We need a new aircraft for the dealers who supply pipeline, coast and forest patrols: a petrol-electric tandem-wing drone that takes off and lands vertically, then flies on its wings. Plan on 200 a year. It takes off at 35 kg, 15 kg of that fuel and payload, with anything from nothing to 8 kg in the bay. Payload boxes are 240 x 240 x 200 mm, held by four M3 screws on a 180 mm square, and some cameras look straight down through a 50 mm port. Cruise is 24 to 40 m/s. I want eight hours with a 2 kg camera, and five minutes of hover without running the batteries flat.

It works from a 5 m square pad, from -10 to 40 °C and in showers. Pilots will drop it at 2 m/s now and then, and it should fly again. It travels in a van, so no piece longer than 2.2 m, and the crew puts it together without tools. Dealers will stock single wing panels, so any panel must fit any body. Someone on the ground must be able to stop the lift motors and the engine from outside without reaching through a rotor.

Build cost should stay under €12,000 with engine and batteries, and tooling under €50,000. We have the usual light-aircraft workshop: lathes and mills, paint and bonding, sheet metal, a router, ovens and forming, laser cutting, printers and an electronics bench. Outside we can call on laminators, moulders, foundries, platers, board houses and the usual engine, propeller and tube suppliers.

# The design

**What 35 kg asks for**

The weight is 343 N. At 24 m/s the dynamic pressure is 353 Pa. Straight panels of 1.04 m² in all then need a lift coefficient of 343 / (353 x 1.04) = 0.93, before tips and roots help. Spans of 2,820 mm in front and 3,744 mm behind give that area and fit the pad. I design the wings for 3.8 g with a factor of 1.5. A drop at 2 m/s brings 0.5 x 35 x 2² = 70 J.

**Lift and cruise need different propellers**

Tilting the lift rotors would save the pusher. But a good hover rotor, 28 x 9.2 inch, advances only 0.234 m a turn, or 21 m/s at 5,330 rpm, so it cannot pull at 40 m/s. I use four fixed electric rotors and a petrol engine with a 22 x 16 inch pusher, whose pitch gives 51 m/s at 7,500 rpm.

Each rotor is rated at 150 N and 80 A, so four give 600 N, 1.75 times the weight. Hover should draw 120 A. Two 22.2 V, 14 Ah packs in series, used to 80%, last 14 x 0.8 / 120 h = 5.6 minutes. A 24-inch rotor needs about 28/24 of the power and lasts 4.8, which fails. In hover each motor takes 44.4 x 30 = 1,330 W. At 85% efficiency and 4,050 rpm that is 2.7 N m, against 3 N m rated.

**Pods on the wings, no booms**

Booms could join the wings and carry the rotors, but they add two tubes of about 1.6 m and tie the panels together, so no panel could be stocked or changed alone. Instead each panel has its own pod, 635 mm from the centre, and the pairs stand 1,565 mm apart lengthwise. The front wing is low and the rear one 126 mm higher, out of its wake.

In each pod a folded 5052 aluminium channel, 2.28 mm thick, carries the motor and passes into the wing, where spar and torque tube pin it. The speed controller is clamped between motor and channel, which takes its heat.

**Panels that slide on**

A 22 x 19 mm carbon spar takes bending, and a 14 mm torque tube takes twist. Full rotor thrust puts 150 x (635 - 170) / 464 = 150 MPa into a rear spar working alone. Lift at 3.8 g bends it more, and that stress, with its factor of 1.5, has still to be worked out against the tube maker's strength. The spar locates the panel with 0.15 mm of play in its sleeve. The torque tube has 0.3 mm, to absorb spacing error. Sleeves and tubes are bonded on one jig, so panels interchange. A latch holds the panel until a spring cotter locks it, and a keyed plug joins the wiring.

**Balance from an empty bay to 8 kg**

The lift packs, 3.6 kg, stand against the nose frame to offset the engine at the tail. The tank sits at the balance point, so burning fuel hardly shifts it. The bay's middle is about 290 mm ahead of that point, so an empty bay needs ballast in the nose. Six steel plates of 0.25 kg do it: each works at 776 mm and replaces about 0.7 kg of payload. They cost 1.5 kg when the bay is empty, but none fly from 4.2 kg up.

**Skins at 200 aircraft a year**

Carbon laminate would be lighter. The aircraft has 24 outer skins, though, and at two hours of lay-up each and €40 an hour that is €1,920 of labour per aircraft. I form polycarbonate sheet over half tools and trim it on the router. This asks for halves that part on a plane, with draft and no undercuts. Walls are 1.25 mm at the nose, 1.0 at the tail, 0.8 on the pods and 0.5 on the wings. The body shells meet at a lapped ring, because our router cannot take them whole.

A 0.5 mm skin would wrinkle alone, so each closed panel is filled with 50 kg/m³ foam, about 810 g for all four. Foam of 32 kg/m³ would save 290 g, but on it the skins could wrinkle in a gust on a hot day.

**A hull with a large hole in its top**

Frames, floors and ribs are laser-cut plywood, 3 or 6 mm, which needs no tooling and bonds well. The hatch opening weakens the hull just where the rotors twist it, so plywood sills stiffen both edges. The tank is rotationally moulded HDPE of 12 litres, since a blow mould is dear for 200 a year.

Tips, rudder and pod covers are sintered nylon, because they are hollow or curved. Small brackets are printed in ASA, which stands sunlight.

**Legs and tail**

One bow of 7075-T6, 6.35 mm thick, makes both legs. Its 40 mm inside radii are just over six thicknesses. Tables ask for about eight for a right angle in this plate, so the 48° bends need a trial on the brake first. Four M5 screws hold it to an aluminium plate between the nose webs. The tail stands on the lower fin, whose aluminium strut leads the load into both tail webs. That saves a third leg but gives no spring.

**Controls and supply**

The largest surfaces are the ailerons, 778 mm long and 48 mm deep. At 40 m/s and a hinge coefficient of 0.3 they need 0.3 x 980 x 0.778 x 0.048² = 0.53 N m. The servos are rated at 1.2 N m and peak at 2, and arm and horn are both 26 mm, so nothing is lost in the linkage.

A separate 22.2 V pack feeds avionics, ignition and starter, so the controls live on when lift power is cut. Two lift boards hold a fuse for each rotor. Its 4 mm² leads carry 30 A in hover, and 80 A only in bursts. Two stop buttons sit on the right flank between the wings, over 300 mm from any rotor disc. Filler and vent are on the left flank.

**Assembly and service**

Frames close round the tank first, then the shells close round the frames. Engine and legs follow, then the equipment through hatch and tail lid, as in service. The wings are built on their tubes, closed and foamed before motors and servos go in. The price is a tank that cannot be taken out whole.

In the field the panels slide on, and the cotters go in through the two openings. Hatch latches, thumb screws and wing nuts all work by hand.

**Check against the brief**

- Take-off at 35 kg: met, with 1.75 times the weight in thrust.
- 15 kg of fuel and payload: missed. The target is 20 kg dry, but I estimate 21.8 kg before trim plates, cables, glue and paint, leaving at most 13.2 kg. The polycarbonate skins cost this. Those of body, hatch and fins must become carbon laminate, whose lay-up and walls have to be worked out, and a full weight list must show what else has to go.
- Payload of 0 to 8 kg: the floor isn't proved, and the balance is to be tested. At 3.8 g and the factor of 1.5 the floor must bear 8 x 9.81 x 3.8 x 1.5 = 447 N, for which its 3 mm plywood and glued ends have to be calculated. The smallest margin is an estimated 7 mm ahead of the neutral point, before cables, glue and paint, so balance must be checked before each flight. More trim plates must widen it, as many as a weighing of the finished aircraft shows, and the added ones stay in past 4.2 kg of payload.
- Payload box: met, with 243 mm between the walls. Leads over the rear bay wall would take up to 50 mm of the box's length and 40 mm of its height at the upper rear corners, so they go through that wall's loom holes and pass the box 2 mm off its sides. On a floor 3 mm lower the hull, which narrows there, would pinch the lower front corners by about 1 mm a side; at this height it clears them by over 2 mm. Screws and port are met.
- Cruise at 24 to 40 m/s: missed in its flutter margin, the power and the stall margin to be tested. At a drag coefficient of 0.05 and 60% propeller efficiency the top speed needs 0.05 x 980 x 1.04 x 40 / 0.6 = 3.4 kW, and 5 N m at 7,500 rpm gives 3.9. At 24 m/s the lift coefficient of 0.93 is a mean of both wings, so the front wing's margin to its stall must be worked out. Rear-wing flutter is estimated at 48 m/s, or 42 with the softest tubes, which is thin. The usual limit is 1.2 times the dive speed, itself 1.25 times the top cruise speed, so 1.2 x 1.25 x 40 = 60 m/s. Wider rear torque tubes, about (60 / 42)² = 2 times as stiff, must bring even the softest above it. Before they are sized, the estimate must be done again with the wings' 50 kg/m³ foam: it was made for 32 kg/m³, which is about 90 g less in a rear panel, and the added weight may lower it. A ground vibration test comes first.
- Eight hours: to be tested. The tank's 8.9 kg of petrol allows 1.1 kg an hour.
- Five minutes of hover: 5.6 on paper with warm packs, not shown at -10 °C, where they give less. They must be tested cold, and warmed before take-off if they fall short.
- Pad: met, 3.74 x 2.28 m over the turning rotors.
- Drop at 2 m/s: missed at the tail. The legs should spring back from 2.3 m/s, but the rigid shoe is good for about 0.9. It needs a spring, whose travel must be worked out against the pusher's ground clearance.
- -10 to 40 °C and showers: to be tested, the wing skins too. Hatch and lid have foam seals, and the hull has drains. Heating by 30 K puts 65e-6 x 30 x 2,400 = 4.7 MPa into the wing skins. With the worst gust's 11.5 and the factor of 1.5 on it, they must bear 1.5 x 11.5 + 4.7 = 22 MPa. On 32 kg/m³ foam they would wrinkle at 16.5. That limit goes with the foam's stiffness to the power of 2/3, and the stiffness rises at least as fast as the density, so 50 kg/m³ gives 16.5 x (50 / 32)^(2/3) = 22.2 MPa or more. That may leave only 1%, on estimates, so a foamed panel must be loaded hot, and needs denser foam or thicker skins if it wrinkles.
- Pieces under 2.2 m: met; the body is 1.99 m.
- No tools, outside stops: met. All field fastenings but the payload's M3 screws, which the brief sets, work by hand, and the way to the buttons is 1,565 - 711 = 854 mm wide between the rotor discs.
- Interchangeable panels: to be tested by swapping them. The play takes up (0.15 + 0.3) / 2 = 0.225 mm of spacing error, which the jig must hold.
- 200 a year, build cost and tooling: not costed, which must be done before release. Formed sheet, laser-cut plywood and the moulded tank serve them, but the eight carbon skins add 8 x 2 x 40 = €640 of labour per aircraft.

The model that follows doesn't yet have the carbon skins, the wider rear torque tubes, the tail's spring, the added trim plates or whatever else the weight list calls for, and must not be released without them.

design.py (build123d, millimetres) builds the pieces and their assembly, and ends with product, the parts list, where each made piece names the folder of its shop programs. Its other words: bodies: what moves as one, the first standing still; joins: how the copies of a body hold; joints: a tree, each at 0 in the pose drawn; loops: pins that close a linkage; cables: drawn only; order: each copy with the way it comes from, and how far; show: about six seconds of the product at work; carries: the load of its use; yearly: how many are made in a year; spec: the ratings, loads, sizes and flows of such a product; drives: what moves each axis; tools: tool points with their payload; balances: it walks, flies, swims or balances. Part 1 of 4:

FILE: design.py
"""Petrol-electric tandem-wing VTOL drone, 35 kg: four lift rotors and a pusher. x runs to the right wing, y to the nose, z up."""
import math
from bisect import bisect
from functools import cache
from itertools import accumulate

from build123d import *


NOSE_WALL, BODY_WALL, POD_WALL, WING_WALL = 1.25, 1.0, 0.8, 0.5  # front shells and hatch; tail and fins; pods; wings, on their foam
BOND = 0.1  # glue line inside a skin
EDGE = 1.5  # half the thickness of a panel's trailing edge
BLEND = 0.33  # the skin is up to so much thicker in the hollow of a blend
ROOT_R = 2.5  # where the front wing's root meets the body
PART = 0.08  # half the glue line between two skins
DRAFT = 0.03  # at crown and keel, and on the tail's end
SEAM, SQUEEZE = 0.4, 0.32  # half the gap round hatch and lids, and how far their seals are pressed in
FIN_ASKEW = -35  # skins lie askew on the router's table, the longest across its corners
SKIRT = 5  # a forming tool runs on so far below the parting
FOIL = [(0, 0), (0, 0.75), (0.2, 1.5), (0.55, 1), (1, 0)]  # control points of one side of the aerofoil: share of chord, share of height

# Body: y, half width, belly, crown, widest line
NOSE, TAIL, TAIL_R = 1818, 52, 12
BODY = [(NOSE, 0, 351, 351, 351), (1795, 35, 320, 383, 350), (1735, 68, 291, 414, 348), (1600, 112, 255, 473, 346), (1400, 151, 224, 526, 349),
        (1150, 169, 214, 547, 355), (900, 166, 225, 534, 360), (650, 146, 247, 503, 362), (450, 119, 261, 476, 360), (250, 93, 271, 449, 358), (TAIL, 70, 280, 428, 355)]
FULL_TOP, FULL_BELLY, FULL_TAIL, SQUARE_FROM = 2.3, 2.9, 3.5, 480  # 2 is an ellipse, more is squarer
JOINT_Y = 793  # the shells meet end to end on a ring of two strips, to fit the router
LAP, RING_T, NOSE_PART_END = 20, 0.8, 694  # how far the ring laps each shell, its wall, and how far aft the nose part is lofted
HATCH_LINE = [(880, 551), (950, 513), (1050, 474), (1200, 434), (1350, 407), (1530, 388), (1700, 383), (1840, 385)]
LID_Y, LID_Z, LID_FRONT, LID_SLOPE, LID_R = 100, 421, 470, 6.5, 10  # the sloping cut on which the tail lid lies

# Fins: z, leading edge, trailing edge, half thickness, half thickness of the trailing edge
LOWER_FIN = [(-4, 120, 1, 5.5, 2.4), (20, 146, 9, 6.8, 2.4), (60, 203, 22, 8.5, 2.4), (112, 288, 38, 11, 2.4), (160, 377, 52, 13, 2.4), (197, 465, 61, 14.5, 2.4),
             (230, 568, 66, 17.5, 2.5), (250, 650, 68, 23, 3), (266, 700, 68, 34, 6), (280, 712, 67, 48, 16), (296, 714, 67, 60, 30)]
UPPER_FIN = [(408, 420, 68, 30, 8), (440, 440, 62, 19, 3.4), (470, 425, 60, 14.5, 2.4), (495, 368, 59, 13, 2.4), (520, 320, 56, 12, 2.4), (560, 256, 47, 10.5, 2.4),
             (605, 190, 24, 8.5, 2.4), (645, 125, -12, 6.8, 2.4), (675, 66, -47, 5.2, 2.4), (688, 18, -68, 4.2, 2.4), (696, -30, -81, 3.2, 2.4)]
SHOE_H, FIN_POINT = 5, -76
RUDDER_Y, RUDDER_Z, RUDDER_RAKE, RUDDER_LENGTH, RUDDER_R = 70, 52, 13.5, 196, 5
STRUT_Y, STRUT_T, STRUT_FOOT, STRUT_BAR, STRUT_TAB = 32, 3.04, 31, (-279, -262), 11  # the strut in the lower fin, from the rudder's lower end


class Wing:
    """Sizes of one pair of panels. Its own frame has the trailing edge as x axis and the chord along y."""

    def __init__(self, **sizes):
        vars(self).update(sizes)
        self.plane = Plane((0, self.y, self.z)).rotated((self.incidence, 0, 0))
        self.place = self.plane.location

    def chord(self, x):
        return self.root_chord + (self.end_chord - self.root_chord) * (x - self.root) / (self.end - self.root)

    def point(self, x, y, z):
        return tuple(round(v, 2) for v in self.plane.from_local_coords((x, y, z)))


OVER, UNDER = 0.09, 0.055  # height of the aerofoil above and below its chord, as a share of it
# fairing: x, leading edge, trailing edge, height above, depth below, half the trailing edge; tip: x, leading edge, trailing edge; pod: y, half width, underside, top
# root_edge, edge_wall: half the thickness of the root's trailing edge, and its wall
# notch: how far the upper and the lower skin are cut back for the pod's beam; tongue: the beam's ends in the wing; foam: grams in the inner and outer filling
# hinges: how many lugs carry the control surface between its end pins; lock_x: where the pin passes through sleeve and torque tube; tube_bore: that tube's bore
# arm: y, lower and upper edge of the beam in the pod; pod_bond: glue line between the wing's top and the outer and inner shell
FRONT = Wing(askew=30, y=1345, z=266, incidence=4, root=235, end=1261, root_chord=276, end_chord=140,
             fairing=[(20, 337, -197, 87, 24.5, 21.5), (50, 325, -195, 84, 24, 21), (80, 312, -192, 80, 23, 20), (105, 301, -185, 68, 21.5, 18), (130, 293, -160, 51, 19.5, 13), (155, 288, -95, 36, 17.8, 7.3), (180, 284, -36, 28.5, 16.7, 4.6), (205, 280, -10, 26, 15.9, 3.8)],
             skew=0, root_edge=3.5, edge_wall=0.95,
             tip=[(1300, 135, 0), (1335, 130, 0), (1360, 125, -3), (1380, 111, -11), (1395, 86, -20), (1405, 44, -29), (1410, -18, -35)],
             pod=[(1820, 0, 233, 233), (1800, 32, 219, 246), (1762, 50, 212, 259), (1700, 59, 213, 277), (1640, 58, 228, 292), (1580, 54, 251, 300), (1525, 46, 265, 298), (1480, 32, 272, 288)],
             arm=[(1660, 247, 274), (1640, 249, 280), (1580, 259, 291), (1530, 272, 288)], tongue=(68, 212), notch={1: 15, -1: 34}, hinges=1, lock_x=120, tube_bore=11, foam=(92, 70),
             name="Front", pod_bond={1: 0.36, -1: 0.03}, to_wing=-1, rotor_y=1702, seat_z=229, flap=(702, 1260), ribs={"A": 235, "C": 594, "D": 673, "E": 698, "G": 1258}, spar_y=166)
REAR = Wing(askew=43, y=245, z=392, incidence=3, root=170, end=1631, root_chord=276, end_chord=145,
            fairing=[(62, 330, -160, 42, 56, 23), (76, 329, -159, 40, 55, 22), (90, 324, -152, 37, 51, 19), (102, 314, -128, 34, 42, 14), (112, 302, -90, 31, 31, 9), (122, 291, -52, 28.8, 23, 5.5), (134, 284, -24, 27, 18.5, 3.8), (150, 279, -7, 25.8, 16.2, 3.1)],
            skew=0.13, root_edge=2.8, edge_wall=BODY_WALL,
            tip=[(1700, 139, 0), (1760, 133, 0), (1795, 130, 0), (1820, 126, -2), (1840, 113, -9), (1856, 88, -17), (1867, 46, -25), (1872, -14, -31)],
            pod=[(-58, 0, 348, 348), (-30, 24, 339, 361), (50, 49, 336, 381), (135, 61, 340, 402), (195, 63, 348, 415), (260, 61, 364, 423), (330, 51, 383, 424), (385, 32, 395, 413)],
            arm=[(179, 377, 401), (200, 377, 405), (260, 379, 411), (300, 382, 415.5), (345, 396.5, 412.4)], tongue=(64, 180), notch={1: 100, -1: 77}, hinges=2, lock_x=40, tube_bore=11.5, foam=(114, 130),
            name="Rear", pod_bond={1: 0.22, -1: 0.12}, to_wing=1, rotor_y=137, seat_z=359, flap=(852, 1630), ribs={"A": 170, "C": 594, "D": 673, "E": 848, "G": 1628}, spar_y=160)
WINGS, SIDES = (FRONT, REAR), (1, -1)
PANELS = [(w, side) for w in WINGS for side in SIDES]
TIP_WALL, TIP_WEB, TIP_ROOT, TIP_SOCKET = 0.85, 1.5, 3, 24
POD_X, POD_FULL, COVER_T = 635, 2.4, 0.9
FEATHER_END = (1532, 296)  # where the crown of an inner front shell would thin to nothing on the wing, it is cut off
BEAM_W, BEAM_T, BEAM_R, BEAM_END, NECK_R, BEAM_WINDOW = 75.8, 2.28, 2.3, 12, 10, 36  # the channel inside a pod
FORMER_REACH, FORMER_TONGUE = 50, 30  # from the motor's axis, and the width of the beam's tongue in it

# Inside the wings: spar and torque tube slide into sleeves in the body
PLY, THICK_PLY, PLAY = 3, 6, 0.2
SPAR_D, SPAR_BORE, SPAR_SLEEVE, TUBE_D, TUBE_SLEEVE = 22, 19, 25, 14, 17
DOUBLER_D, DOUBLER_X, DOUBLER_L = 16, 730, 310  # a tube bonded over the rear torque tube, where that takes the bending over from the spar
SPAR_Z, TUBE_Y, TUBE_Z = 3.8, 86, 2.6  # in the wing's frame
SPAR_FIT, TUBE_FIT, LEAD_IN = 0.15, 0.3, 0.8  # play in the sleeves: the spar locates the panel, and the torque tube takes up the error in their spacing
SPAR_START, TUBE_STUB = 2, 14  # how near the centre the spar ends, and how far the tube runs on past its lock pin
LOCK_D, LOCK_HOLE = 3, 3.2
POUR_Y, POUR_D = 64, 9  # the foam goes in through ribs A and G, and passes rib E
PLUG_Y, PLUG_Z, PLUG_W, PLUG_H = 121, 3, 36, 14
LATCH_Y, LATCH_Z, LATCH_W, LATCH_WINDOW, BARB, BUTTON_X = 214, 4, 12, 6, 1.7, 12
WEB_Y = 50

# Control surfaces and their linkage: a parallelogram under the wing
HINGE_Y, HINGE_Z, FLAP_R, COVE_Y, THROW, END_GAP = 41, 1.8, 7.3, 45.5, 20, 1
FLAP_TUBE, FLAP_BORE, FLAP_WALL, PIN_D, BUSH_D = 12, 11, 0.7, 3, 4.5
LUG_W, LUG_FOOT, LUG_SLOT, LUG_SLOT_Y = 5.5, (30, 12), 6.35, -6.3  # a lug between the end pins, and its slot in the nose of the surface
ROD_LENGTH, ROD_W, ARM, ARM_X, HORN_T, HORN_R = 80, 4, 26, 39, 1.9, 2
SERVO_BAY, SERVO_CASE, LID_T = (52, 50), (29, 35, 12), 0.91  # along the span, the chord and the height
SERVO_LUG, SERVO_LUG_Z = (8, 49, 2), -3.8  # the two lugs by which a servo is screwed down
SERVO_X, SERVO_SCREWS = 4, [(x, y) for x in (5, 47) for y in (-21.3, 21.3)]
LUG_SCREWS = [(SERVO_X + SERVO_CASE[0] / 2, y) for _, y in SERVO_SCREWS[:2]]

# Lift units
MOTOR_D, MOTOR_H, MOTOR_HOLES = 88, 40, 50
ESC_W, ESC_H = 62, 11  # the speed controller lies between motor and beam, and comes out with the motor
ROTOR_HUB, ROTOR_PCD, CLAMP_T = 15, 23, 2.28
ROTOR_ANGLES = (-24, 20, -2, -2)
# Blades: radius, chord, thickness, pitch angle, fullness of the section
ROTOR = [(0, 42, 18, 0, 4), (15, 40, 17.5, 0, 4), (36, 33, 12, 8, 2.6), (70, 50, 8, 19, 2), (120, 64, 6, 17, 2), (190, 58, 4.6, 11, 2), (270, 43, 3.2, 8, 2), (330, 29, 2.2, 6.5, 2), (355.5, 19, 1.6, 6, 2)]
PUSHER = [(0, 46, 30, 0, 4), (16, 44, 29.5, 0, 4), (36, 35, 24, 12, 2.8), (64, 37, 16, 27, 2.3), (110, 45, 10.5, 28, 2.2), (165, 45, 7.5, 21.5, 2.2), (215, 39, 5.8, 17, 2.2), (257, 29, 4.4, 14.5, 2.2), (279.5, 17, 3.4, 13, 2.2)]

# Engine, mount and pusher
THRUST_Z, PUSHER_Y, PUSHER_HUB, PUSHER_BORE, PUSHER_PCD, PUSHER_ANGLE = 355, -138, 26, 10, 29, 42
WASHER_D = 42
MOUNT_X, MOUNT_Z, MOUNT_Y, MOUNT_T, ENGINE_HOLES = 46, 45, 25, 4.76, 40
COLLAR_D, COLLAR_L, SPIGOT_D, SLEEVE_D, GROMMET_D, GROMMET_L, CUP_T = 20, 17, 10, 9, 13, 16, 5
TAIL_HOLE, FIREWALL_WASHER = 18, (15, 5.3, 1.2)  # washers keep the stand-offs out of the wood
LEAD_SLEEVES, FUEL_SLEEVE = [(MOUNT_X, THRUST_Z), (-MOUNT_X, THRUST_Z)], (-20, 388)  # leads and petrol leave the tail by rubber sleeves of their own
CYLINDER_Y, HEAD_X, PORT_Z, MUFFLER_X, MUFFLER_Z, MUFFLER_EARS = -40, 99, 30, 61, 65, 30
STARTER_X, STARTER_Z, STARTER_Y, STARTER_HOLES = 45, -50, -92, 29
INTAKE_Y, THROTTLE_Z = -30, 28

# Frames and floors
FIREWALL_Y, TAIL_FRAME_Y, CRADLE_Y, BAY_Y, NOSE_FRAME_Y = 65, 490, (870, 1030), (1132, 1378), 1712
RIM, TAB, NUT_HOLE = 20, 24, 4
# Sills along the hatch's opening: y and depth under the seam at both ends, width, and the lean that sets them square to the skin
SILLS = {"Corner sill": ((962, 9), (CRADLE_Y[1] - 1.6, 9), 12, 38), "Deck sill": ((CRADLE_Y[1] + PLY + BOND, 9), (BAY_Y[0] - 1.2, 9), 12, 24),
         "Sill": ((BAY_Y[0] + PLY + BOND, 9), (BAY_Y[1] - 0.7, 9), 14, 0), "Nose sill": ((BAY_Y[1] + PLY + BOND, 19), (1590, 6), 12, 7)}
TAIL_WEB_X, TAIL_TABS_Z, NOSE_WEB_X, NOSE_TAB_Z = 61, (335, 395), 45, 274
TAIL_FLOOR_Z, DECK_Z, BAY_FLOOR_Z, PACK_FLOOR_Z, GEAR_Z = 318, 434, 252, 300, 250
TAIL_FLOOR_TABS, PACK_FLOOR_TABS, FLOOR_TAB_X, NOSE_TAB_X = (140, 280, 440), (1405, 1590), 80, 25
LOOM_X, LOOM_Z, LOOM_W, LOOM_H = 136, 360, 18, 70
TANK_W, TANK_H, TANK_R, TANK_Z, TANK_WALL, NECK_Y, NECK_Z, NECK_D, NECK_BORE = 236, 178, 58, 333, 2, 835, 440, 38, 25
CUSHION, CUSHION_W, TANK_PAD = 3, 12, (30, 110, 5)  # foam round the tank and at its ends, as squeezed; it takes up 1% of scatter in the moulding
SHELF_Z, SHELF_TAB, SHELF_END = 316, 80, 1776
TRIM_T, TRIM_COUNT, TRIM_EDGE, TRIM_STUDS = 6.35, 6, [(56, 1716), (32, 1774)], [(24, 1743), (-24, 1743)]
DRAIN_X, DRAIN_D, DRAIN_Y, FIN_DRAIN, CAMERA_D = 14, 5, (758, 862, 1022, 1124, 1143, 1390), (115, 19), 50  # each room of the hull drains and breathes at its lowest place
FIN_SPAR_Y, BRACKET_Z, BRACKET_T = 140, 404, 12
FIN_SPAR_TOP, FIN_FOOT, FIN_FOOT_R, FIN_SLOT, FIN_SLOTS_Z = 615, (56, 14), 3, (32, 6), (510, 550, 590)  # the upper fin's spar stands on a foot in the lid block
BLOCK_BOSS, BLOCK_WALL, BLOCK_FLOOR, BLOCK_RELIEF = (16, 18), 2, 1.2, (40, 7)  # the relief under the fin's root: its width, and its height over the lid's seam

# Equipment: places (x, y) and sizes
EAR, EAR_T = 6, 2
BED_Y, BED_HOLES, BED_T, BOBBIN = 1000, (70, 80), 1.9, 10


class Unit:
    """A cased unit on a floor's top; its two ears lie along x, or along y if it is turned."""

    def __init__(self, x, y, z, size, turned=False):
        self.x, self.y, self.z, self.size, self.place = x, y, z, size, Pos(x, y, z) * Rot(0, 0, 90 * turned)
        self.length = size[0] if turned else size[1]
        self.ears = [(x, y + side * (size[0] / 2 + EAR)) if turned else (x + side * (size[0] / 2 + EAR), y) for side in SIDES]

    def face(self, way, x=0, z=12):
        """A place on its front (way 1) or back."""
        return self.x + x, self.y + way * self.length / 2, self.z + z


DECK_TOP, PACK_FLOOR_TOP, TAIL_FLOOR_TOP = DECK_Z + PLY, PACK_FLOOR_Z + PLY, TAIL_FLOOR_Z + PLY
BED_TOP = DECK_TOP + BOBBIN + BED_T
IGNITION, PUMP = Unit(0, 140, TAIL_FLOOR_TOP, (62, 46, 25)), Unit(0, 442, TAIL_FLOOR_TOP, (72, 32, 32))
ECU, RADIO, AUTOPILOT = Unit(82, BED_Y, DECK_TOP, (78, 56, 22), True), Unit(-78, BED_Y, DECK_TOP, (66, 46, 16), True), Unit(0, BED_Y, BED_TOP, (46, 77, 38))
CONTACTOR, LIFT_FUSE = Unit(0, 1415, PACK_FLOOR_TOP, (44, 44, 24), True), Unit(0, 1478, PACK_FLOOR_TOP, (42, 24, 24))
ENGINE_FUSE, AVIONICS_FUSE = (Unit(*at, PACK_FLOOR_TOP, (28, 14, 22)) for at in ((82, 1474), (-82, 1500)))
AIRSPEED, HOSE_HOLE_AT = Unit(82, 1502, PACK_FLOOR_TOP, (26, 20, 12)), (86, 1531)
SWITCH_AT, SWITCH_HOLE = (-82, 1475), (19.2, 13)
CARRIER_AT, CARRIER, LIFT_BOARDS_AT, LIFT_BOARD, BOARD_T, BOARD_EDGE, SPACER_H = (0, 1091), (184, 74), [(69, 1422), (-69, 1422)], (70, 76), 1.6, 4.5, 6
LIFT_INLETS, INLET_HOLE = {1: (-5, -29), -1: (-28, -21)}, 4.4  # where the 6 mm2 leads for plus and minus are soldered in
LIFT_OUTLETS, OUTLET_HOLE = {1: (8, 27), -1: (19, 27)}, 3.75  # the same for the 4 mm2 leads to a speed controller, and mirrored for the other
PACK, STRAP_Y, STRAP_W, STRAP_T = (65, 190, 76), (1562, 1645), 20, 1.5
PACK_Y = NOSE_FRAME_Y - PLAY - PACK[1] / 2
SMALL_PACK, SMALL_PACK_Y, SMALL_PACK_Z = (35, 90, 40), STRAP_Y[1], PACK_FLOOR_TOP + PACK[2] + 2 * STRAP_T  # it rides on the front strap of the lift packs
LOOP_X, LOOP_HOLES, LOOP_BAR = 71, 34, 3
CHOCK, HATCH_STOP_X = (30, 6), 134

# Legs and outside fittings
LEG_T, LEG_R, LEG_TOP, LEG_KNEE, LEG_ANGLE, LEG_Y, LEG_W, ANKLE_W, FOOT_Y, FOOT_L, FOOT_W = 6.35, 40, 229, 89, 48, 1470, 48, 28, 1560, 28, 38
HIP_Y, HIP_W, HIP_TAB, PILLAR_D = 1480, 68, 60, 12  # the bow is wider where it is bolted
LEG_BOLTS = [(x, HIP_Y + y) for x in (32, -32) for y in (-22, 22)]
THUMB_X, THUMB_Y, THUMB_SEAT, THUMB_NECK, WAVE_WASHER = 35, 90, 423, 8, (9, 4.3, 0.5)
PUCK_Y, PUCK_Z, PUCK_D, PUCK_H, PUCK_LEAD_X = 563, 497, 62, 14, 8
PITOT_Z, PITOT_D, PITOT_TIP, PITOT_BACK, PITOT_FOOT = 296, 4, 1800, 1692, (1758, 1772)
ANTENNA_AT, FILLER_AT, CATCH_AT, KEEPER_AT, STUD_D = (620, 302), (597, 385), (1533, 373), (1533, 398), 6.3
VENT_AT = (745, 252)  # under the left flank, so that an overflow drips clear
STOPS_AT, STOP_D = [(690, 345), (650, 345)], 16  # rotors and engine; on the right flank between the wings, 330 from the nearest rotor's disc


# ---------------------------------------------------------------- lofted surfaces

def spline(rows):
    """A fair curve through rows of numbers, as a function of their first column."""
    s, n = [r[0] for r in rows], len(rows)
    h, bends = [b - a for a, b in zip(s, s[1:])], []
    for v in list(zip(*rows))[1:]:
        c, m = [0.0] * n, [0.0] * n
        for i in range(1, n - 1):
            pivot = 2 * (h[i - 1] + h[i]) - h[i - 1] * c[i - 1]
            c[i], m[i] = h[i] / pivot, (6 * ((v[i + 1] - v[i]) / h[i] - (v[i] - v[i - 1]) / h[i - 1]) - h[i - 1] * m[i - 1]) / pivot
        for i in range(n - 2, 0, -1):
            m[i] -= c[i] * m[i + 1]
        bends.append((v, m))

    def at(t):
        i = min(max(bisect(s, t) - 1, 0), n - 2)
        b = (t - s[i]) / h[i]
        return [(1 - b) * v[i] + b * v[i + 1] + (((1 - b) ** 3 - 1 + b) * m[i] + (b ** 3 - b) * m[i + 1]) * h[i] ** 2 / 6 for v, m in bends]
    return at


def steps(a, b, count):
    return [a + (b - a) * i / (count - 1) for i in range(count)]


def inside(sizes, t, inset, inward):
    """The sizes of the section at t, each moved inward by a wall that is measured square to the surface."""
    return [v + way * inset * math.hypot(1, (b - a) / 0.02) for v, a, b, way in zip(sizes(t), sizes(t - 0.01), sizes(t + 0.01), inward)]


def oval(turn, half, low, high, mid, top, belly):
    """A point (x, z) of a full oval section, with draft at crown and keel."""
    c, s = math.cos(turn), math.sin(turn)
    n = top if s > 0 else belly
    r = (abs(c) ** n + abs(s) ** n) ** (-1 / n)
    return half * r * c, mid + ((high - mid if s > 0 else mid - low) - DRAFT * half * r * abs(c)) * r * s


def half_oval(at, sizes, inset):
    """Half an oval on a drafted skirt; at(x, z) gives its points in space."""
    half, low, high = sizes[:3]
    past, skirt = min(0.2 * half, 2 + inset), SKIRT + 1 + 2 * inset
    points = [at(*oval(a, *sizes)) for a in steps(-math.pi / 2, math.pi / 2, 17)]
    points[0], points[-1] = at(-past, low - DRAFT * past), at(-past, high + DRAFT * past)
    ways = [(at(way, DRAFT) - at(0, 0)) * (points[k] - points[k + way]).length for k, way in ((0, 1), (16, -1))]
    foot = [points[-1], at(-skirt, high + 0.06 * skirt), at(-skirt, low - 0.06 * skirt), points[0]]
    return Wire([Edge.make_spline(points, ways, parameters=list(range(17)), scale=False), *lines(foot)])


def lines(points):
    return [Edge.make_line(a, b) for a, b in zip(points, points[1:])]


def foil_side(lead, trail, high, edge, sink=0.0):
    """Control points (y, height) of one side of an aerofoil."""
    return [(lead + (trail - lead) * s, edge + (high - edge) * k if i else -sink) for i, (s, k) in enumerate(FOIL)]


def half_foil(at, lead, trail, high, edge, inset, nib):
    """Half an aerofoil on a drafted skirt; at(y, height) gives its points in space. The trailing edge is rounded over nib."""
    skirt, sink = SKIRT + 2 * inset, 0.1 + 0.1 * inset
    side = [at(*p) for p in foil_side(lead, trail + nib, high, edge, sink)]
    corner = [side[-1], at(trail + 0.45 * nib, 0.97 * edge), at(trail, 0.55 * edge), at(trail, -sink)]
    foot = [corner[-1] if nib else side[-1], at(trail - 0.06 * skirt, -skirt), at(lead + 0.06 * skirt, -skirt), side[0]]
    return Wire([Edge.make_bezier(*side), *([Edge.make_bezier(*corner)] if nib else []), *lines(foot)])


def foil(x, lead, trail, over, under, edge, nib=0.0):
    """A whole aerofoil across x."""
    top, bottom = ([Vector(x, y, way * h) for y, h in foil_side(lead, trail + nib, high, edge)] for way, high in ((1, over), (-1, under)))
    back = Edge.make_bezier(top[-1], (x, trail - nib / 3, 0.95 * edge), (x, trail - nib / 3, -0.95 * edge), bottom[-1]) if nib else Edge.make_line(top[-1], bottom[-1])
    return Wire([Edge.make_bezier(*top), back, Edge.make_bezier(*bottom[::-1])])


def nib_of(sizes, t, edge):
    """The length of a round trailing edge in a section that it crosses at a slant."""
    return edge * math.hypot(1, (sizes(t + 4)[1] - sizes(t - 4)[1]) / 8)


body_curve = spline([(math.sqrt(NOSE - y), *sizes) for y, *sizes in BODY])
hatch_curve = spline(HATCH_LINE)


def wall_at(y):
    return NOSE_WALL if y >= JOINT_Y else BODY_WALL


def body_sizes(y, inset=0.0):
    """Half width, belly, crown, widest line and fullness at y."""
    half, low, high, mid = inside(lambda t: body_curve(math.sqrt(NOSE - t)), y, inset, (-1, 1, -1, 0))
    r, ahead = max(TAIL_R - inset, 0), max(TAIL + TAIL_R - y, 0)
    shoulder = r - math.sqrt(max(r * r - ahead * ahead, 0))
    square = (max(SQUARE_FROM - y, 0) / (SQUARE_FROM - TAIL)) ** 2
    return half - shoulder, low + shoulder, high - shoulder, mid, *(n + (FULL_TAIL - n) * square for n in (FULL_TOP, FULL_BELLY))


@cache
def hull(inset, front):
    """The right half of the body, nose or tail part, run on past the centre plane."""
    if front:
        stations = [NOSE - inset - u * u for u in steps(math.sqrt(NOSE - NOSE_PART_END + 10 * inset), 0.5, 23)]
    else:
        stations = [TAIL + TAIL_R - (TAIL_R - inset) * math.cos(math.radians(a)) for a in (0, 22, 45, 68)]
        stations += [TAIL + d for d in (12, 18, 26, 36, 48, 63, 81, 102, 126, 153)] + steps(TAIL + 183, JOINT_Y + 30 + 10 * inset, 17)
    lean = lambda y: DRAFT * (max(TAIL + 150 - y, 0) / 150) ** 2
    return Solid.make_loft([half_oval(lambda x, z: Vector(x, y + lean(y) * x, z), body_sizes(y, inset), inset) for y in stations])


def fin_sizes(rows, z, inset=0.0):
    return inside(spline(rows), z, inset, (-1, 1, -1, -1))


@cache
def fin(upper, inset):
    """The right half of a fin, run on past the centre plane."""
    rows = UPPER_FIN if upper else LOWER_FIN
    a, b = rows[0][0] - inset, rows[-1][0] + (-0.8 * inset if upper else inset)
    sections = []
    for t in steps(0, 1, 23):
        z = a + (b - a) * (t + (0.7 if upper else 0.4) * t ** 3 * (1 - t))
        lead, trail, half, edge = fin_sizes(rows, z, inset)
        more = 0 if upper or inset else BLEND * min(max((z - 246) / 20, 0), 1)
        if upper and t == 1 and not inset:
            more, trail = -0.35, trail + 1.2
        sections.append(half_foil(lambda y, x: Vector(x, y, z), lead, trail - more, half + more, edge + more, inset, nib_of(spline(rows), z, edge)))
    solid = Solid.make_loft(sections)
    return solid.split(Plane((0, FIN_POINT + 0.8 * inset, 0), z_dir=(-0.06, 1, 0))) if upper else solid


def lower_fin_block(z0, z1, inset):
    """Both halves of the lower fin between two heights."""
    upright, sections = Plane((0, 0, 0), x_dir=(0, 0, -1), z_dir=(1, 0, 0)), []
    for z in steps(z0, z1, 13 if z1 - z0 > 50 else 2):
        lead, trail, half, edge = fin_sizes(LOWER_FIN, z, inset)
        sections.append(upright * foil(-z, lead, trail, half, half, edge, edge))
    return Solid.make_loft(sections)


def wing_sizes(w, x, inset=0.0):
    """Leading edge, trailing edge, height above and below the chord, and half the trailing edge at x."""
    c = w.chord(x)
    return c - inset, inset, OVER * c - inset, UNDER * c - inset, EDGE - inset


@cache
def fairing(w, inset):
    """The right wing root, which flares into the body."""
    sizes, pivot, sections = fairing_curve(w), w.root_chord / 2, []
    skew = lambda x: w.skew * min(max((w.root - x) / 60, 0), 1) ** 1.5  # the sections come to lie along the body's flank
    tail = lambda x: Vector(x + skew(x) * (sizes(x)[1] - pivot), sizes(x)[1])
    for x in steps(w.fairing[0][0] - inset, w.root + 3 + 3 * inset, 20):
        lead, _, over, under, edge = inside(sizes, x, inset, (-1, 1, -1, -1, -1))
        way = (tail(x + 4) - tail(x - 4)).normalized().rotate(Axis.Z, math.degrees(skew(x)))
        more = 0 if inset else (BLEND / 2 if w is FRONT else BLEND) * min(max((w.root - 30 - x) / 30, 0), 1)
        section = foil(x, lead + more, sizes(x)[1] + min(inset, w.edge_wall) / way.X, over + more, under + more, edge + more, edge / way.X)
        sections.append(w.place * section.rotate(Axis((x, pivot, 0), (0, 0, 1)), -math.degrees(skew(x))))
    return Solid.make_loft(sections)


def fairing_curve(w):
    lead, trail, over, under = wing_sizes(w, w.root)[:4]
    return spline([*w.fairing, (w.root, lead, trail, over, under, w.root_edge), (w.root + 10, lead - 1.3, trail + 1, over - 0.3, under - 0.25, w.root_edge - 0.15)])


@cache
def wing_half(w, way, inset):
    """The upper (way 1) or lower half of the right panel, run on past its ends and its chord plane."""
    sections = []
    for x in (w.root - 10 - 10 * inset, w.end + 10 + 10 * inset):
        lead, trail, over, under, edge = wing_sizes(w, x, inset)
        sections.append(half_foil(lambda y, h: Vector(x, y, way * h), lead, trail, over if way > 0 else under, edge, inset, 0 if inset else WING_WALL))
    return Solid.make_loft(sections, ruled=True)


def pod_sizes(w, y, inset=0.0):
    tip = w.pod[0][0]
    curve = spline([(math.sqrt(abs(row[0] - tip)), *row[1:]) for row in w.pod])
    half, low, high = inside(lambda t: curve(math.sqrt(abs(t - tip))), y, inset, (-1, 1, -1))
    return half, low, high, (low + high) / 2, POD_FULL, POD_FULL


@cache
def pod_hull(w, inset):
    """The right half of a pod about its own centre plane, from its free end to where it vanishes in the wing."""
    tip, end = w.pod[0][0], w.pod[-1][0]
    stations = [tip + math.copysign(inset + u * u, end - tip) for u in steps(0.5, math.sqrt(abs(end - tip) + 8 + 4 * inset), 19)]
    return Solid.make_loft([half_oval(lambda x, z: Vector(x, y, z), pod_sizes(w, y, inset), inset) for y in stations])


def pod_width(w, y, z):
    """How far a pod's skin lies from its centre plane."""
    if not min(w.pod[0][0], w.pod[-1][0]) < y < max(w.pod[0][0], w.pod[-1][0]):
        return 0
    half, low, high, mid, n, _ = pod_sizes(w, y)
    return half * max(1 - abs((z - mid) / (high - mid)) ** n, 0) ** (1 / n)


def pod_z(w, x, y, inset):
    """The height of a pod's back over a place."""
    half, _, high, mid, n, _ = pod_sizes(w, y, inset)
    return mid + (high - mid - DRAFT * abs(x)) * (1 - abs(x / half) ** n) ** (1 / n)


def bezier(points, t):
    return points[0] if len(points) == 1 else bezier([[u + (v - u) * t for u, v in zip(a, b)] for a, b in zip(points, points[1:])], t)


def foil_height(y, lead, trail, high, edge):
    """The height of one side of an aerofoil at y."""
    side, a, b = foil_side(lead, trail, high, edge), 0, 1
    for _ in range(24):
        t = (a + b) / 2
        a, b = (t, b) if bezier(side, t)[0] > y else (a, t)
    return bezier(side, t)[1]


def fin_width(upper, y, z):
    """How far the glue line inside a fin lies from the centre plane."""
    return max(point.X for point, _ in fin(upper, BODY_WALL).find_intersection_points(Axis((0, y, z), (1, 0, 0)))) - BOND


def hull_z(x, y, way, inset=0.0):
    """The height of the body's back (way 1) or belly over a place."""
    half, low, high, mid, top, belly = body_sizes(y, inset)
    n, reach = (top, high - mid) if way > 0 else (belly, mid - low)
    return mid + way * (reach - DRAFT * x) * (1 - (x / half) ** n) ** (1 / n)


def hull_x(y, z, inset=0.0):
    """How far the body's flank lies from the centre plane."""
    half, low, high, mid, top, belly = body_sizes(y, inset)
    n, reach, x = *((top, high - mid) if z > mid else (belly, mid - low)), half
    for _ in range(8):
        x = half * (1 - (abs(z - mid) / (reach - DRAFT * x)) ** n) ** (1 / n)
    return x


def flank(at, side):
    """The plane that touches the body's flank at (y, z): z points outward and y upward."""
    point = lambda y, z: Vector(side * hull_x(y, z), y, z)
    y, z = at
    along, up = (point(y + 1, z) - point(y - 1, z)) * side, point(y, z + 1) - point(y, z - 1)
    return Plane(point(y, z), x_dir=along, z_dir=along.cross(up))


def tip_body(w, inset=0.0):
    """The raked tip of the right panel; it thins with its chord."""
    rows = [(w.end, w.end_chord, 0), *w.tip]
    run = [0]
    for a, b in zip(rows, rows[1:]):
        run.append(run[-1] + math.hypot(b[0] - a[0], b[1] - a[1]))
    curve = spline([(s, *r) for s, r in zip(run, rows)])
    sections = []
    for x, lead, trail in map(curve, steps(2 * inset, run[-3 if inset else -1], 17 if inset else 25)):
        over, under = (max(share * (lead - trail), 1.2 * EDGE) - inset for share in (OVER, UNDER))
        sweep = 3 * ((x - w.end) / (rows[-1][0] - w.end)) ** 6  # the wall is measured square to the swept edge
        sections.append(foil(x, lead - (1.3 + sweep) * inset, trail + 5 * inset, over, under, EDGE - 0.7 * inset))
    return Solid.make_loft(sections)


# ---------------------------------------------------------------- small helpers

def block(x0, x1, y0, y1, z0, z1):
    return Solid.make_box(x1 - x0, y1 - y0, z1 - z0, Plane((x0, y0, z0)))


def rod(a, b, d):
    way = Vector(b) - Vector(a)
    return Solid.make_cylinder(d / 2, way.length, Plane(a, z_dir=way))


def handed(part, side):
    """A right-hand piece, or its mirror image."""
    if side > 0:
        return part
    with BuildPart() as p:
        add(part.mirror(Plane.YZ))
    return p.part


def bore(at, along, d, depth):
    return rod(at, Vector(at) + Vector(along) * depth, d)


def corners(width, length, centre=(0, 0)):
    return [(centre[0] + a * width / 2, centre[1] + b * length / 2) for a in SIDES for b in SIDES]


def bolt_circle(pcd):
    return corners(pcd / math.sqrt(2), pcd / math.sqrt(2))


def turned(profile):
    """A piece of revolution about z from its corners (radius, z)."""
    with BuildPart() as p:
        with BuildSketch(Plane.XZ):
            Polygon(*profile, align=None)
        revolve(axis=Axis.Z)
    return p.part


def sheet(outline, thickness):
    with BuildPart() as p:
        extrude(outline, thickness, dir=(0, 0, 1))
    return p.part


def lid_z(y):
    return LID_Z + (y - LID_Y) * math.tan(math.radians(LID_SLOPE))


# The rudder's frame: x down its hinge, y forward, z to the right
RUDDER = Plane((0, RUDDER_Y, RUDDER_Z), x_dir=Vector(0, 0, -1).rotate(Axis.X, -RUDDER_RAKE), z_dir=(1, 0, 0))
RUDDER_SIDEWAYS = Location((RUDDER_Y, RUDDER_Z), -90 - RUDDER_RAKE)  # the same in a sketch (y, z)
RUDDER_SERVO_X = -RUDDER_LENGTH - END_GAP


# ---------------------------------------------------------------- openings, seen from the side (y, z) or from above (x, y)

def hatch_outline(gap):
    """All that lies above the hatch's seam."""
    line = [(y, hatch_curve(y)[0] + gap) for y in steps(HATCH_LINE[0][0], HATCH_LINE[-1][0], 25)]
    with BuildSketch() as s:
        with BuildLine():
            Spline(line)
            Polyline(line[-1], (line[-1][0], 600), (line[0][0], 600), line[0])
        make_face()
    return s.sketch


def lid_outline(gap):
    """All that lies above the tail lid's seam."""
    with BuildSketch() as s:
        Polygon((-120, lid_z(-120) + gap), (LID_FRONT - gap, lid_z(LID_FRONT) + gap), (LID_FRONT - gap, 720), (-120, 720), align=None)
        fillet(s.vertices().sort_by_distance((LID_FRONT, LID_Z))[0], LID_R - gap)
    return s.sketch


def shell_cuts(front, side):
    """What the router takes out of a body shell."""
    with BuildSketch() as s:
        add(hatch_outline(-SEAM) if front else lid_outline(-SEAM))
        if not front:
            with Locations(RUDDER_SIDEWAYS * Pos(-RUDDER_LENGTH / 2, 3.5 - 60)):
                RectangleRounded(RUDDER_LENGTH + 2 * END_GAP, 120, 1.7)
        if not front and side < 0:
            with Locations(RUDDER_SIDEWAYS * Pos(RUDDER_SERVO_X + SERVO_BAY[0] / 2, ROD_LENGTH)):
                RectangleRounded(SERVO_BAY[0] + 1.6, SERVO_BAY[1] + 1.6, 3.5)
    return s.sketch


def skin_cuts(w, way):
    """What the router takes out of a wing skin: the control surface, the servo's bay, the latch's button and the notch for the pod's beam."""
    with BuildSketch() as s:
        with Locations((w.flap[0] - 0.8, COVE_Y)):
            RectangleRounded(w.end - w.flap[0] + 30, 70, 1.7, align=(Align.MIN, Align.MAX))
        with Locations((POD_X, w.chord(POD_X) - w.notch[way] + 70 if w is FRONT else w.notch[way] - 70)):
            RectangleRounded(BEAM_W + 4, 140, 1.7)
        if way < 0:
            with Locations((w.flap[0] - END_GAP + SERVO_BAY[0] / 2, HINGE_Y + ROD_LENGTH - 0.4)):
                RectangleRounded(SERVO_BAY[0] + 1.6, SERVO_BAY[1] + 1.6, 3.5)
            with Locations((w.root + BUTTON_X, LATCH_Y)):
                RectangleRounded(13, LATCH_W + 3, 1.7)
    return s.sketch


def pod_cuts(w, outboard):
    """The wing's outline where it passes through a pod's half, and the well for the motor."""
    sides = []
    for way, k in ((1, 2), (-1, 3)):
        points = []
        for t in steps(0, 1, 21):
            x = POD_X
            for _ in range(12):
                sizes = wing_sizes(w, x, -w.pod_bond[outboard] if way > 0 else -SEAM)
                y, h = bezier(foil_side(*wing_sizes(w, x, -SEAM)[:2], sizes[k], sizes[4]), t)
                _, y, z = w.point(x, y, way * h)
                x += 0.6 * (POD_X + outboard * 0.97 * pod_width(w, y, z) - x)
            points.append((y, z))
        sides.append(points)
    with BuildSketch() as s:
        with BuildLine():
            Spline(sides[0][:0:-1] + sides[1])
            Line(sides[0][-1], sides[1][-1]) if w is FRONT else ThreePointArc(sides[0][-1], w.point(0, -SEAM - EDGE, 0)[1:], sides[1][-1])
        make_face()
        if w is FRONT and outboard < 0:
            with Locations(FEATHER_END):
                RectangleRounded(40, 24, 6, align=(Align.MAX, Align.CENTER))
        with Locations((w.rotor_y, w.seat_z + 1)):
            RectangleRounded(MOTOR_D + 8, 90, 12, align=(Align.CENTER, Align.MAX))
    return s.sketch


# ---------------------------------------------------------------- formed skins

@cache
def body_half(front, inset):
    """The right half of the body with its wing root, and at the tail with the lower fin."""
    with BuildPart() as p:
        add(hull(inset, front))
        add(fairing(FRONT if front else REAR, inset))
        if front and not inset:
            fillet(p.edges(Select.NEW), ROOT_R)
        if not front:
            add(fin(False, inset))
    return p.part


@cache
def fin_half(inset):
    with BuildPart() as p:
        add(hull(inset, False))
        add(fin(True, inset))
    return p.part


@cache
def bare_shell(front):
    with BuildPart() as p:
        add(body_half(front, 0))
        add(block(PART, FRONT.root - SEAM, JOINT_Y + PART, 2000, 0, 800) if front else block(PART, REAR.root - SEAM, -100, JOINT_Y - PART, SHOE_H + PART, 800), mode=Mode.INTERSECT)
        add(body_half(front, NOSE_WALL if front else BODY_WALL), mode=Mode.SUBTRACT)
    return p.part


def through(plane, d, offset=0):
    """A hole square through the flank."""
    return tuple(plane.from_local_coords((0, offset, 5))), tuple(-plane.z_dir), d, 10


def shell_holes(front, side):
    """Drilled holes (place, way, diameter, depth), as in the right half."""
    below = lambda x, y, d: ((x, y, hull_z(x, y, -1) - 4), (0, 0, 1), d, 10)
    holes = [below(DRAIN_X, y, DRAIN_D) for y in DRAIN_Y if (y > JOINT_Y) == front]
    if front:
        return [*holes, *(((x, y, LEG_TOP - 4), (0, 0, 1), PILLAR_D + 1.5, 22) for x, y in LEG_BOLTS[:2]), ((0, PITOT_TIP - 25, PITOT_Z), (0, -1, 0), PITOT_D + 0.5, 55),
                *(through(flank(CATCH_AT, 1), 3.2, k * 5) for k in SIDES), below(0, BAY_MIDDLE[1], CAMERA_D)]
    holes += [*(((MOUNT_X, TAIL - 5, THRUST_Z + k * MOUNT_Z), (0, 1, 0), SPIGOT_D + 1.5, 20) for k in SIDES), through(flank(ANTENNA_AT, 1), STUD_D + PLAY), ((12, *FIN_DRAIN), (-1, 0, 0), 3, 12),
              *(((side * x, TAIL - 5, z), (0, 1, 0), TAIL_HOLE, 20) for x, z in [*LEAD_SLEEVES, FUEL_SLEEVE] if side * x > 0)]
    if side > 0:
        return [*holes, ((PUCK_LEAD_X, PUCK_Y, PUCK_Z), (0, 0, -1), 6, 14), *(through(flank(at, 1), STOP_D + 0.5) for at in STOPS_AT)]
    return [*holes, *(through(flank(at, 1), STUD_D + PLAY) for at in (FILLER_AT, VENT_AT))]


def hatch_holes():
    return [through(flank(KEEPER_AT, 1), 3.2)]


def lid_holes():
    return [((THUMB_X, THUMB_Y, THUMB_SEAT + 14), (0, 0, -1), THUMB_NECK + 1, 18)]


def make_shell(front, side):
    with BuildPart() as p:
        add(bare_shell(front))
        extrude(Plane.YZ.offset(-1) * shell_cuts(front, side), 300, dir=(1, 0, 0), mode=Mode.SUBTRACT)
        add([bore(*hole) for hole in shell_holes(front, side)], mode=Mode.SUBTRACT)
    return handed(p.part, side)


@cache
def make_hatch(side):
    if side < 0:
        return handed(make_hatch(1), side)
    with BuildPart() as p:
        add(hull(0, True))
        extrude(Plane.YZ.offset(PART) * hatch_outline(SEAM), 300, dir=(1, 0, 0), mode=Mode.INTERSECT)
        add(hull(NOSE_WALL, True), mode=Mode.SUBTRACT)
        add([bore(*hole) for hole in hatch_holes()], mode=Mode.SUBTRACT)
    return p.part


def make_seal(front):
    """A bead of foam gasket on the shell's edge, before hatch or tail lid squeezes it."""
    outline = hatch_outline if front else lid_outline
    with BuildPart() as p:
        add(hull(0, front))
        extrude(Plane.YZ * outline(-SEAM), 300, dir=(1, 0, 0), mode=Mode.INTERSECT)
        add(hull(NOSE_WALL if front else BODY_WALL, front), mode=Mode.SUBTRACT)
        extrude(Plane.YZ.offset(-1) * outline(SEAM + SQUEEZE), 302, dir=(1, 0, 0), mode=Mode.SUBTRACT)
        mirror(about=Plane.YZ)
    return p.part


@cache
def make_upper_fin(side):
    """Half of the tail lid with the fin that stands on it."""
    if side < 0:
        return handed(make_upper_fin(1), side)
    with BuildPart() as p:
        add(fin_half(0))
        extrude(Plane.YZ.offset(PART) * lid_outline(SEAM), 300, dir=(1, 0, 0), mode=Mode.INTERSECT)
        add(fin_half(BODY_WALL), mode=Mode.SUBTRACT)
        add([bore(*hole) for hole in lid_holes()], mode=Mode.SUBTRACT)
        add(p.part.rotate(Axis.X, FIN_ASKEW), mode=Mode.REPLACE)
    return p.part


@cache
def make_wing_skin(w, way, side):
    if side < 0:
        return handed(make_wing_skin(w, way, 1), side)
    with BuildPart() as p:
        add(wing_half(w, way, 0))
        add(block(w.root + PART, w.end - PART, -10, 400, *sorted((PART * way, 50 * way))), mode=Mode.INTERSECT)
        add(wing_half(w, way, WING_WALL), mode=Mode.SUBTRACT)
        extrude(skin_cuts(w, way), 50, both=True, mode=Mode.SUBTRACT)
        add(p.part.rotate(Axis.Z, w.askew), mode=Mode.REPLACE)
    return p.part

@cache
def make_pod_half(w, outboard, side):
    """The outer (outboard 1) or inner half of a pod, which lies to this side of the pod's centre plane."""
    if side < 0:
        return handed(make_pod_half(w, outboard, 1), side)
    with BuildPart() as p:
        add(pod_hull(w, 0))
        add(block(PART, 100, -100, 1900, 0, 600), mode=Mode.INTERSECT)
        add(pod_hull(w, POD_WALL), mode=Mode.SUBTRACT)
        extrude(Plane.YZ.offset(-1) * pod_cuts(w, outboard), 100, dir=(1, 0, 0), mode=Mode.SUBTRACT)
        add(p.solids().sort_by(SortBy.VOLUME)[-1], mode=Mode.REPLACE)
        add([bore(*hole) for hole in pod_holes(w)], mode=Mode.SUBTRACT)
    return p.part


def pod_holes(w):
    """The motor's screws and their key go in through these."""
    return [((MOTOR_HOLES / 2, w.rotor_y + way * MOTOR_HOLES / 2, w.seat_z + 70), (0, 0, -1), 8, 55) for way in (1, -1)]


def make_pod_cover(w):
    """The square patch between the four holes on a pod's back; it laps the seam."""
    sections = []
    for y in steps(w.rotor_y - MOTOR_HOLES / 2, w.rotor_y + MOTOR_HOLES / 2, 5):
        under, over = ([Vector(x, y, pod_z(w, x, y, -gap)) for x in steps(-MOTOR_HOLES / 2, MOTOR_HOLES / 2, 9)] for gap in (BOND, BOND + COVER_T))
        sections.append(Face(Wire([Edge.make_spline(under), Edge.make_line(under[-1], over[-1]), Edge.make_spline(over[::-1]), Edge.make_line(over[0], under[0])])))
    with BuildPart() as p:
        loft(sections)
        add([bore((side * at[0], *at[1:]), *hole) for at, *hole in pod_holes(w) for side in SIDES], mode=Mode.SUBTRACT)
    return p.part


# ---------------------------------------------------------------- inside the wings

def foil_outline(sizes, tail):
    """An aerofoil (y, z) from its leading edge back to tail."""
    with BuildSketch() as s:
        add(Face(Plane.YZ.to_local_coords(foil(0, *sizes))))
        split(bisect_by=Plane.YZ.offset(tail))
    return s.sketch


def snug_oval(ends, inset):
    """The oval (x, z) that lies within both of two sections."""
    a, b = ends
    with BuildSketch() as s:
        add(Face(half_oval(Vector, (min(a[0], b[0]), max(a[1], b[1]), min(a[2], b[2]), *a[3:]), inset)))
        split(bisect_by=Plane.YZ)
        mirror(about=Plane.YZ)
    return s.sketch


def slots(x, z, width, height):
    """A pair of slots for tabs; x and z are the tab's middle."""
    with BuildSketch() as s:
        with Locations((x, z), (-x, z)):
            Rectangle(width + PLAY, height + PLAY)
    return s.sketch


def tube_holes(w, spar, tube):
    with BuildSketch() as s:
        for at, d in (((w.spar_y, SPAR_Z), spar), ((TUBE_Y, TUBE_Z), tube)):
            if d:
                with Locations(at):
                    Circle((d + PLAY) / 2)
    return s.sketch


def root_windows():
    with BuildSketch() as s:
        with Locations((PLUG_Y, PLUG_Z)):
            Rectangle(PLUG_W + PLAY, PLUG_H + PLAY)
        with Locations((LATCH_Y, LATCH_Z)):
            Rectangle(LATCH_W + 2 * PLAY, LATCH_WINDOW)
    return s.sketch


def cable_way(z=PLUG_Z, width=28, height=11):
    with BuildSketch() as s:
        with Locations((PLUG_Y, z)):
            SlotOverall(width, height)
    return s.sketch


def make_rib(w, letter):
    """A is the root rib, C and D flank the pod's beam, E carries hinge and servo, and G, at the tip, ends at the web."""
    with BuildSketch() as s:
        add(foil_outline(wing_sizes(w, w.ribs[letter] + PLY, WING_WALL + BOND), WEB_Y + PLY + BOND if letter == "G" else 12))
        add(tube_holes(w, 0 if letter == "G" else SPAR_D, DOUBLER_D if w is REAR and letter == "E" else TUBE_D), mode=Mode.SUBTRACT)
        if letter != "G":
            add(root_windows() if letter == "A" else cable_way(0, 14, 9) if letter == "E" else cable_way(), mode=Mode.SUBTRACT)
        if letter in "AEG":
            with Locations((POUR_Y, TUBE_Z)):
                Circle(POUR_D / 2, mode=Mode.SUBTRACT)
        if letter == "E":
            with Locations((HINGE_Y, HINGE_Z)):
                Circle((BUSH_D + BOND) / 2, mode=Mode.SUBTRACT)
    return sheet(s.sketch, PLY)


@cache
def make_filling(w, outer, side):
    """Rigid foam, poured into the closed panel in its jig. It backs the skins and their seams, and ties them to the tubes all along.

    Paper boxes and a paper tube keep it off latch, plug, servo and cables; they aren't drawn
    """
    if side < 0:
        return handed(make_filling(w, outer, 1), side)
    start, end = (w.ribs["D"] + PLY, w.ribs["G"]) if outer else (w.root + PLY, w.ribs["C"])
    rib, middle = w.ribs["E"] + PLY, HINGE_Y + ROD_LENGTH
    with BuildPart() as p:
        add(Solid.make_loft([foil(x, *wing_sizes(w, x, WING_WALL + BOND / 2)) for x in (start, end)], ruled=True))
        extrude(Plane.YZ * (tube_holes(w, SPAR_D - BOND, 0) + cable_way(PLUG_Z - 1, 28, 13)), rib, dir=(1, 0, 0), mode=Mode.SUBTRACT)
        extrude(Plane.YZ * tube_holes(w, 0, TUBE_D - BOND), end, dir=(1, 0, 0), mode=Mode.SUBTRACT)
        if outer and w is REAR:
            extrude(Plane.YZ.offset(DOUBLER_X) * tube_holes(w, 0, DOUBLER_D - BOND), DOUBLER_L, dir=(1, 0, 0), mode=Mode.SUBTRACT)
        if outer:
            add([block(rib - PLY, rib, -10, 300, -30, 30), block(rib, end, -10, WEB_Y + PLY, -30, 30),
                 block(rib, rib + SERVO_BAY[0] + 1, middle - SERVO_BAY[1] / 2 - 1, middle + SERVO_BAY[1] / 2 + 1, -30, 5)], mode=Mode.SUBTRACT)
            add(bore((rib - PLY, HINGE_Y, HINGE_Z), (-1, 0, 0), BUSH_D + 2, 2), mode=Mode.SUBTRACT)
            add(bore((rib - PLY, POUR_Y, TUBE_Z), (1, 0, 0), POUR_D, PLY))
        else:
            add([block(start, w.root + 20, PLUG_Y - PLUG_W / 2 - 4, PLUG_Y + PLUG_W / 2 + 4, PLUG_Z - 10, PLUG_Z + 10), block(start, w.root + 48, LATCH_Y - 9, LATCH_Y + 9, -30, 30)], mode=Mode.SUBTRACT)
    return p.part


def make_stub_rib(w):
    """Closes a wing root of the body; the panel's latch catches behind it."""
    lead, trail, over, under, edge = inside(fairing_curve(w), w.root - SEAM, wall_at(w.y) + 1.2 * BOND, (-1, 1, -1, -1, -1))
    with BuildSketch() as s:
        add(foil_outline((lead, trail + edge, over, under, edge), 8))
        add(tube_holes(w, SPAR_SLEEVE, TUBE_SLEEVE), mode=Mode.SUBTRACT)
        add(root_windows(), mode=Mode.SUBTRACT)
    return sheet(s.sketch, PLY)


def make_wing_web(w):
    """Closes the wing ahead of its control surface."""
    edges = [[], []]
    for x in (w.flap[0] - END_GAP + BOND, w.end - PART):
        lead, trail, over, under, edge = wing_sizes(w, x, WING_WALL + BOND)
        edges[0].append((x, -foil_height(WEB_Y, lead, trail, under, edge)))
        edges[1].append((x, foil_height(WEB_Y, lead, trail, over, edge)))
    with BuildSketch() as s:
        Polygon(*edges[0], *edges[1][::-1], align=None)
    return sheet(s.sketch, PLY)


@cache
def make_tip(w, side):
    """Hollow, with a socket for the torque tube and a web in line with it."""
    if side < 0:
        return handed(make_tip(w, 1), side)
    with BuildPart() as p:
        add(tip_body(w))
        add((tip_body(w, TIP_WALL) & block(w.end + TIP_ROOT, 2000, -50, 200, -50, 50)) - rod((w.end, TUBE_Y, TUBE_Z), (w.end + TIP_SOCKET, TUBE_Y, TUBE_Z), TUBE_D + 4)
            - block(w.end, w.tip[-4][0] - 20, TUBE_Y - TIP_WEB / 2, TUBE_Y + TIP_WEB / 2, -50, 50), mode=Mode.SUBTRACT)
        with BuildSketch(Plane.YZ.offset(w.end)):
            with Locations((TUBE_Y, TUBE_Z)):
                Circle((TUBE_D + 1.5 * PLAY) / 2)
        extrude(amount=TIP_SOCKET, mode=Mode.SUBTRACT)
        with BuildSketch(Plane.YZ.offset(w.end)):
            with Locations((HINGE_Y, HINGE_Z)):
                Circle((BUSH_D + PLAY) / 2)
            with Locations((POUR_Y, TUBE_Z), (2 * TUBE_Y - POUR_Y, TUBE_Z)):
                Circle(POUR_D / 2)  # lets the powder out
        extrude(amount=TIP_ROOT, mode=Mode.SUBTRACT)
    return p.part


def make_wing_latch():
    """A snap arm on the root rib, which holds the panel until its lock pin is in; its barb catches behind the stub rib, and its button is sunk in the wing's underside."""
    low, arm, length, catch, skin = BOND - LATCH_WINDOW / 2, 3.2, 38, -SEAM - PLY - 2 * PLAY, -16.5
    face, bridge = PLY + BOND, LATCH_WINDOW / 2 + 0.5
    with BuildPart() as p:
        with BuildSketch(Plane.XZ):
            Polygon((catch - 6, low + arm), (catch - 6, low + 1.4), (catch - 1, low - BOND - BARB), (catch, low - BOND - BARB), (catch, low), (BUTTON_X - 5, low), (BUTTON_X - 5, skin), (BUTTON_X + 5, skin),
                    (BUTTON_X + 5, low), (length + 7, low), (length + 7, bridge + 5), (face + 9, bridge + 7), (face + 4, bridge + 13), (face, bridge + 13), (face, bridge), (length, bridge), (length, low + arm), align=None)
        extrude(amount=LATCH_W / 2, both=True)
    return p.part


def beam_z(w):
    return w.seat_z + ESC_H


def beam_seat(w):
    """The free end of a beam's floor, and the end toward the wing (y)."""
    return w.rotor_y - w.to_wing * (FORMER_REACH - BOND), w.arm[0][0]


def beam_outline(w):
    """A flange of the pod's beam (y, z): from the motor's seat it rises into the wing, 23 deep or more, where spar and torque tube pin it."""
    (free, seat), z, into_wing = beam_seat(w), beam_z(w), Location((w.y, w.z), w.incidence)
    with BuildSketch() as tongue:
        add(foil_outline(wing_sizes(w, w.ribs["D"], WING_WALL + 2 * BOND), w.tongue[0]))
        split(bisect_by=Plane.YZ.offset(w.tongue[1]), keep=Keep.BOTTOM)
    with BuildSketch() as s:
        Polygon((free, z + BEAM_END), (free, z), (seat, z), *((y, low) for y, low, _ in w.arm), *((y, high) for y, _, high in w.arm[::-1]), align=None)
        add(tongue.sketch.moved(into_wing))
        neck = sorted((w.arm[-2][0], w.arm[-1][0]))
        fillet(s.vertices().filter_by_position(Axis.X, *neck, inclusive=(False, False)), NECK_R)
        add((tube_holes(w, SPAR_D, TUBE_D) + cable_way(PLUG_Z, 24, 10)).moved(into_wing), mode=Mode.SUBTRACT)
        with Locations([(y, (low + high) / 2) for y, low, high in w.arm[1:3]]):
            Circle(8, mode=Mode.SUBTRACT)
    return s.sketch


def beam_seat_holes(w):
    with BuildSketch() as s:
        with Locations(corners(MOTOR_HOLES, MOTOR_HOLES, (0, w.rotor_y))):
            Circle(2.2)
        with Locations((0, w.rotor_y)):
            Circle(BEAM_WINDOW / 2)
    return s.sketch


def beam_tongue(w):
    with BuildSketch() as s:
        with Locations((0, w.rotor_y - w.to_wing * FORMER_REACH)):
            Rectangle(FORMER_TONGUE, 2 * PLY)
    return s.sketch


def former_y(w):
    return w.rotor_y - w.to_wing * (FORMER_REACH + PLY / 2) - PLY / 2


def make_pod_former(w):
    """Sits on the beam's end, and carries the pod's shells."""
    with BuildSketch() as s:
        add(snug_oval([pod_sizes(w, former_y(w) + k * PLY, POD_WALL + BOND) for k in (0, 1)], POD_WALL))
        add(slots(0, beam_z(w) + BEAM_T / 2, FORMER_TONGUE, BEAM_T), mode=Mode.SUBTRACT)
        with Locations((0, beam_z(w) - 13)):
            SlotOverall(52, 14, mode=Mode.SUBTRACT)
    return sheet(s.sketch, PLY)


def make_pod_beam(w):
    with BuildPart() as p:
        with BuildSketch(Plane.XZ.offset(-w.rotor_y)):
            with Locations((0, beam_z(w) + 100)):
                RectangleRounded(BEAM_W, 200, BEAM_R + BEAM_T)
                RectangleRounded(BEAM_W - 2 * BEAM_T, 200 - 2 * BEAM_T, BEAM_R, mode=Mode.SUBTRACT)
        extrude(amount=400, both=True)
        extrude(Plane.YZ * beam_outline(w), BEAM_W, both=True, mode=Mode.INTERSECT)
        extrude(Plane.XY.offset(beam_z(w)) * beam_tongue(w), BEAM_T, dir=(0, 0, 1))
        extrude(Plane.XY.offset(beam_z(w)) * beam_seat_holes(w), BEAM_T, dir=(0, 0, 1), mode=Mode.SUBTRACT)
    return p.part


# ---------------------------------------------------------------- control surfaces

class Surface:
    """The frames of one control surface: its hinge has x along the axis, from the face of the rib, and y forward."""

    def __init__(self, name, hinge, side, length, dip, skin, flank_angle):
        self.name, self.hinge, self.side, self.length = name, hinge, side, length
        about = Rot(0, 0, 90 - 90 * side)
        shaft, link = hinge * Rot(-dip, 0, 0) * Pos(0, ROD_LENGTH, 0) * Rot(dip, 0, 0), Rot(-flank_angle, 0, 0)
        self.servo, self.arm = shaft * Rot(-skin, 0, 0) * about, shaft * link * about
        self.horn = hinge * link * Pos(side * (ARM_X - HORN_T / 2) - HORN_T / 2, 0, 0)
        self.studs = [frame * link * about * Pos(ARM_X, 0, -ARM) * Rot(0, 90, 0) for frame in (shaft, hinge)]
        self.rod = hinge * link * Pos(side * (ARM_X + BOND + ROD_W / 2), 0, -ARM) * Rot(flank_angle - dip, 0, 0)
        self.ends = [hinge * about * Rot(0, 90, 0), hinge * about * Pos(length + 2 * END_GAP, 0, 0) * Rot(0, -90, 0)]


FLAP_SLOPE = math.degrees(math.asin(FLAP_R / math.hypot(HINGE_Y, HINGE_Z + EDGE)) - math.atan2(HINGE_Z + EDGE, HINGE_Y))
SURFACES = [Surface(f"{'right' if side > 0 else 'left'} {'elevator' if w is FRONT else 'aileron'}", w.place * Pos(side * (w.flap[0] - END_GAP), HINGE_Y, HINGE_Z), side, w.flap[1] - w.flap[0], 4.1, 2, FLAP_SLOPE) for w, side in PANELS]
SURFACES.append(Surface("rudder", RUDDER.location * Pos(RUDDER_SERVO_X, 0, 0), 1, RUDDER_LENGTH, 2, 3, 3))


def wedge(r, chord, over, under):
    """A round nose about the origin with flat flanks that run back to a blunt trailing edge."""
    turns = [math.atan2(z, -chord) + way * math.acos(r / math.hypot(chord, z)) for z, way in ((over, -1), (under, 1))]
    top, bottom = ((r * math.cos(a), r * math.sin(a)) for a in turns)
    with BuildSketch() as s:
        with BuildLine():
            ThreePointArc(bottom, (r, 0), top)
            Polyline(top, (-chord, over), (-chord, under), bottom)
        make_face()
    return s.sketch
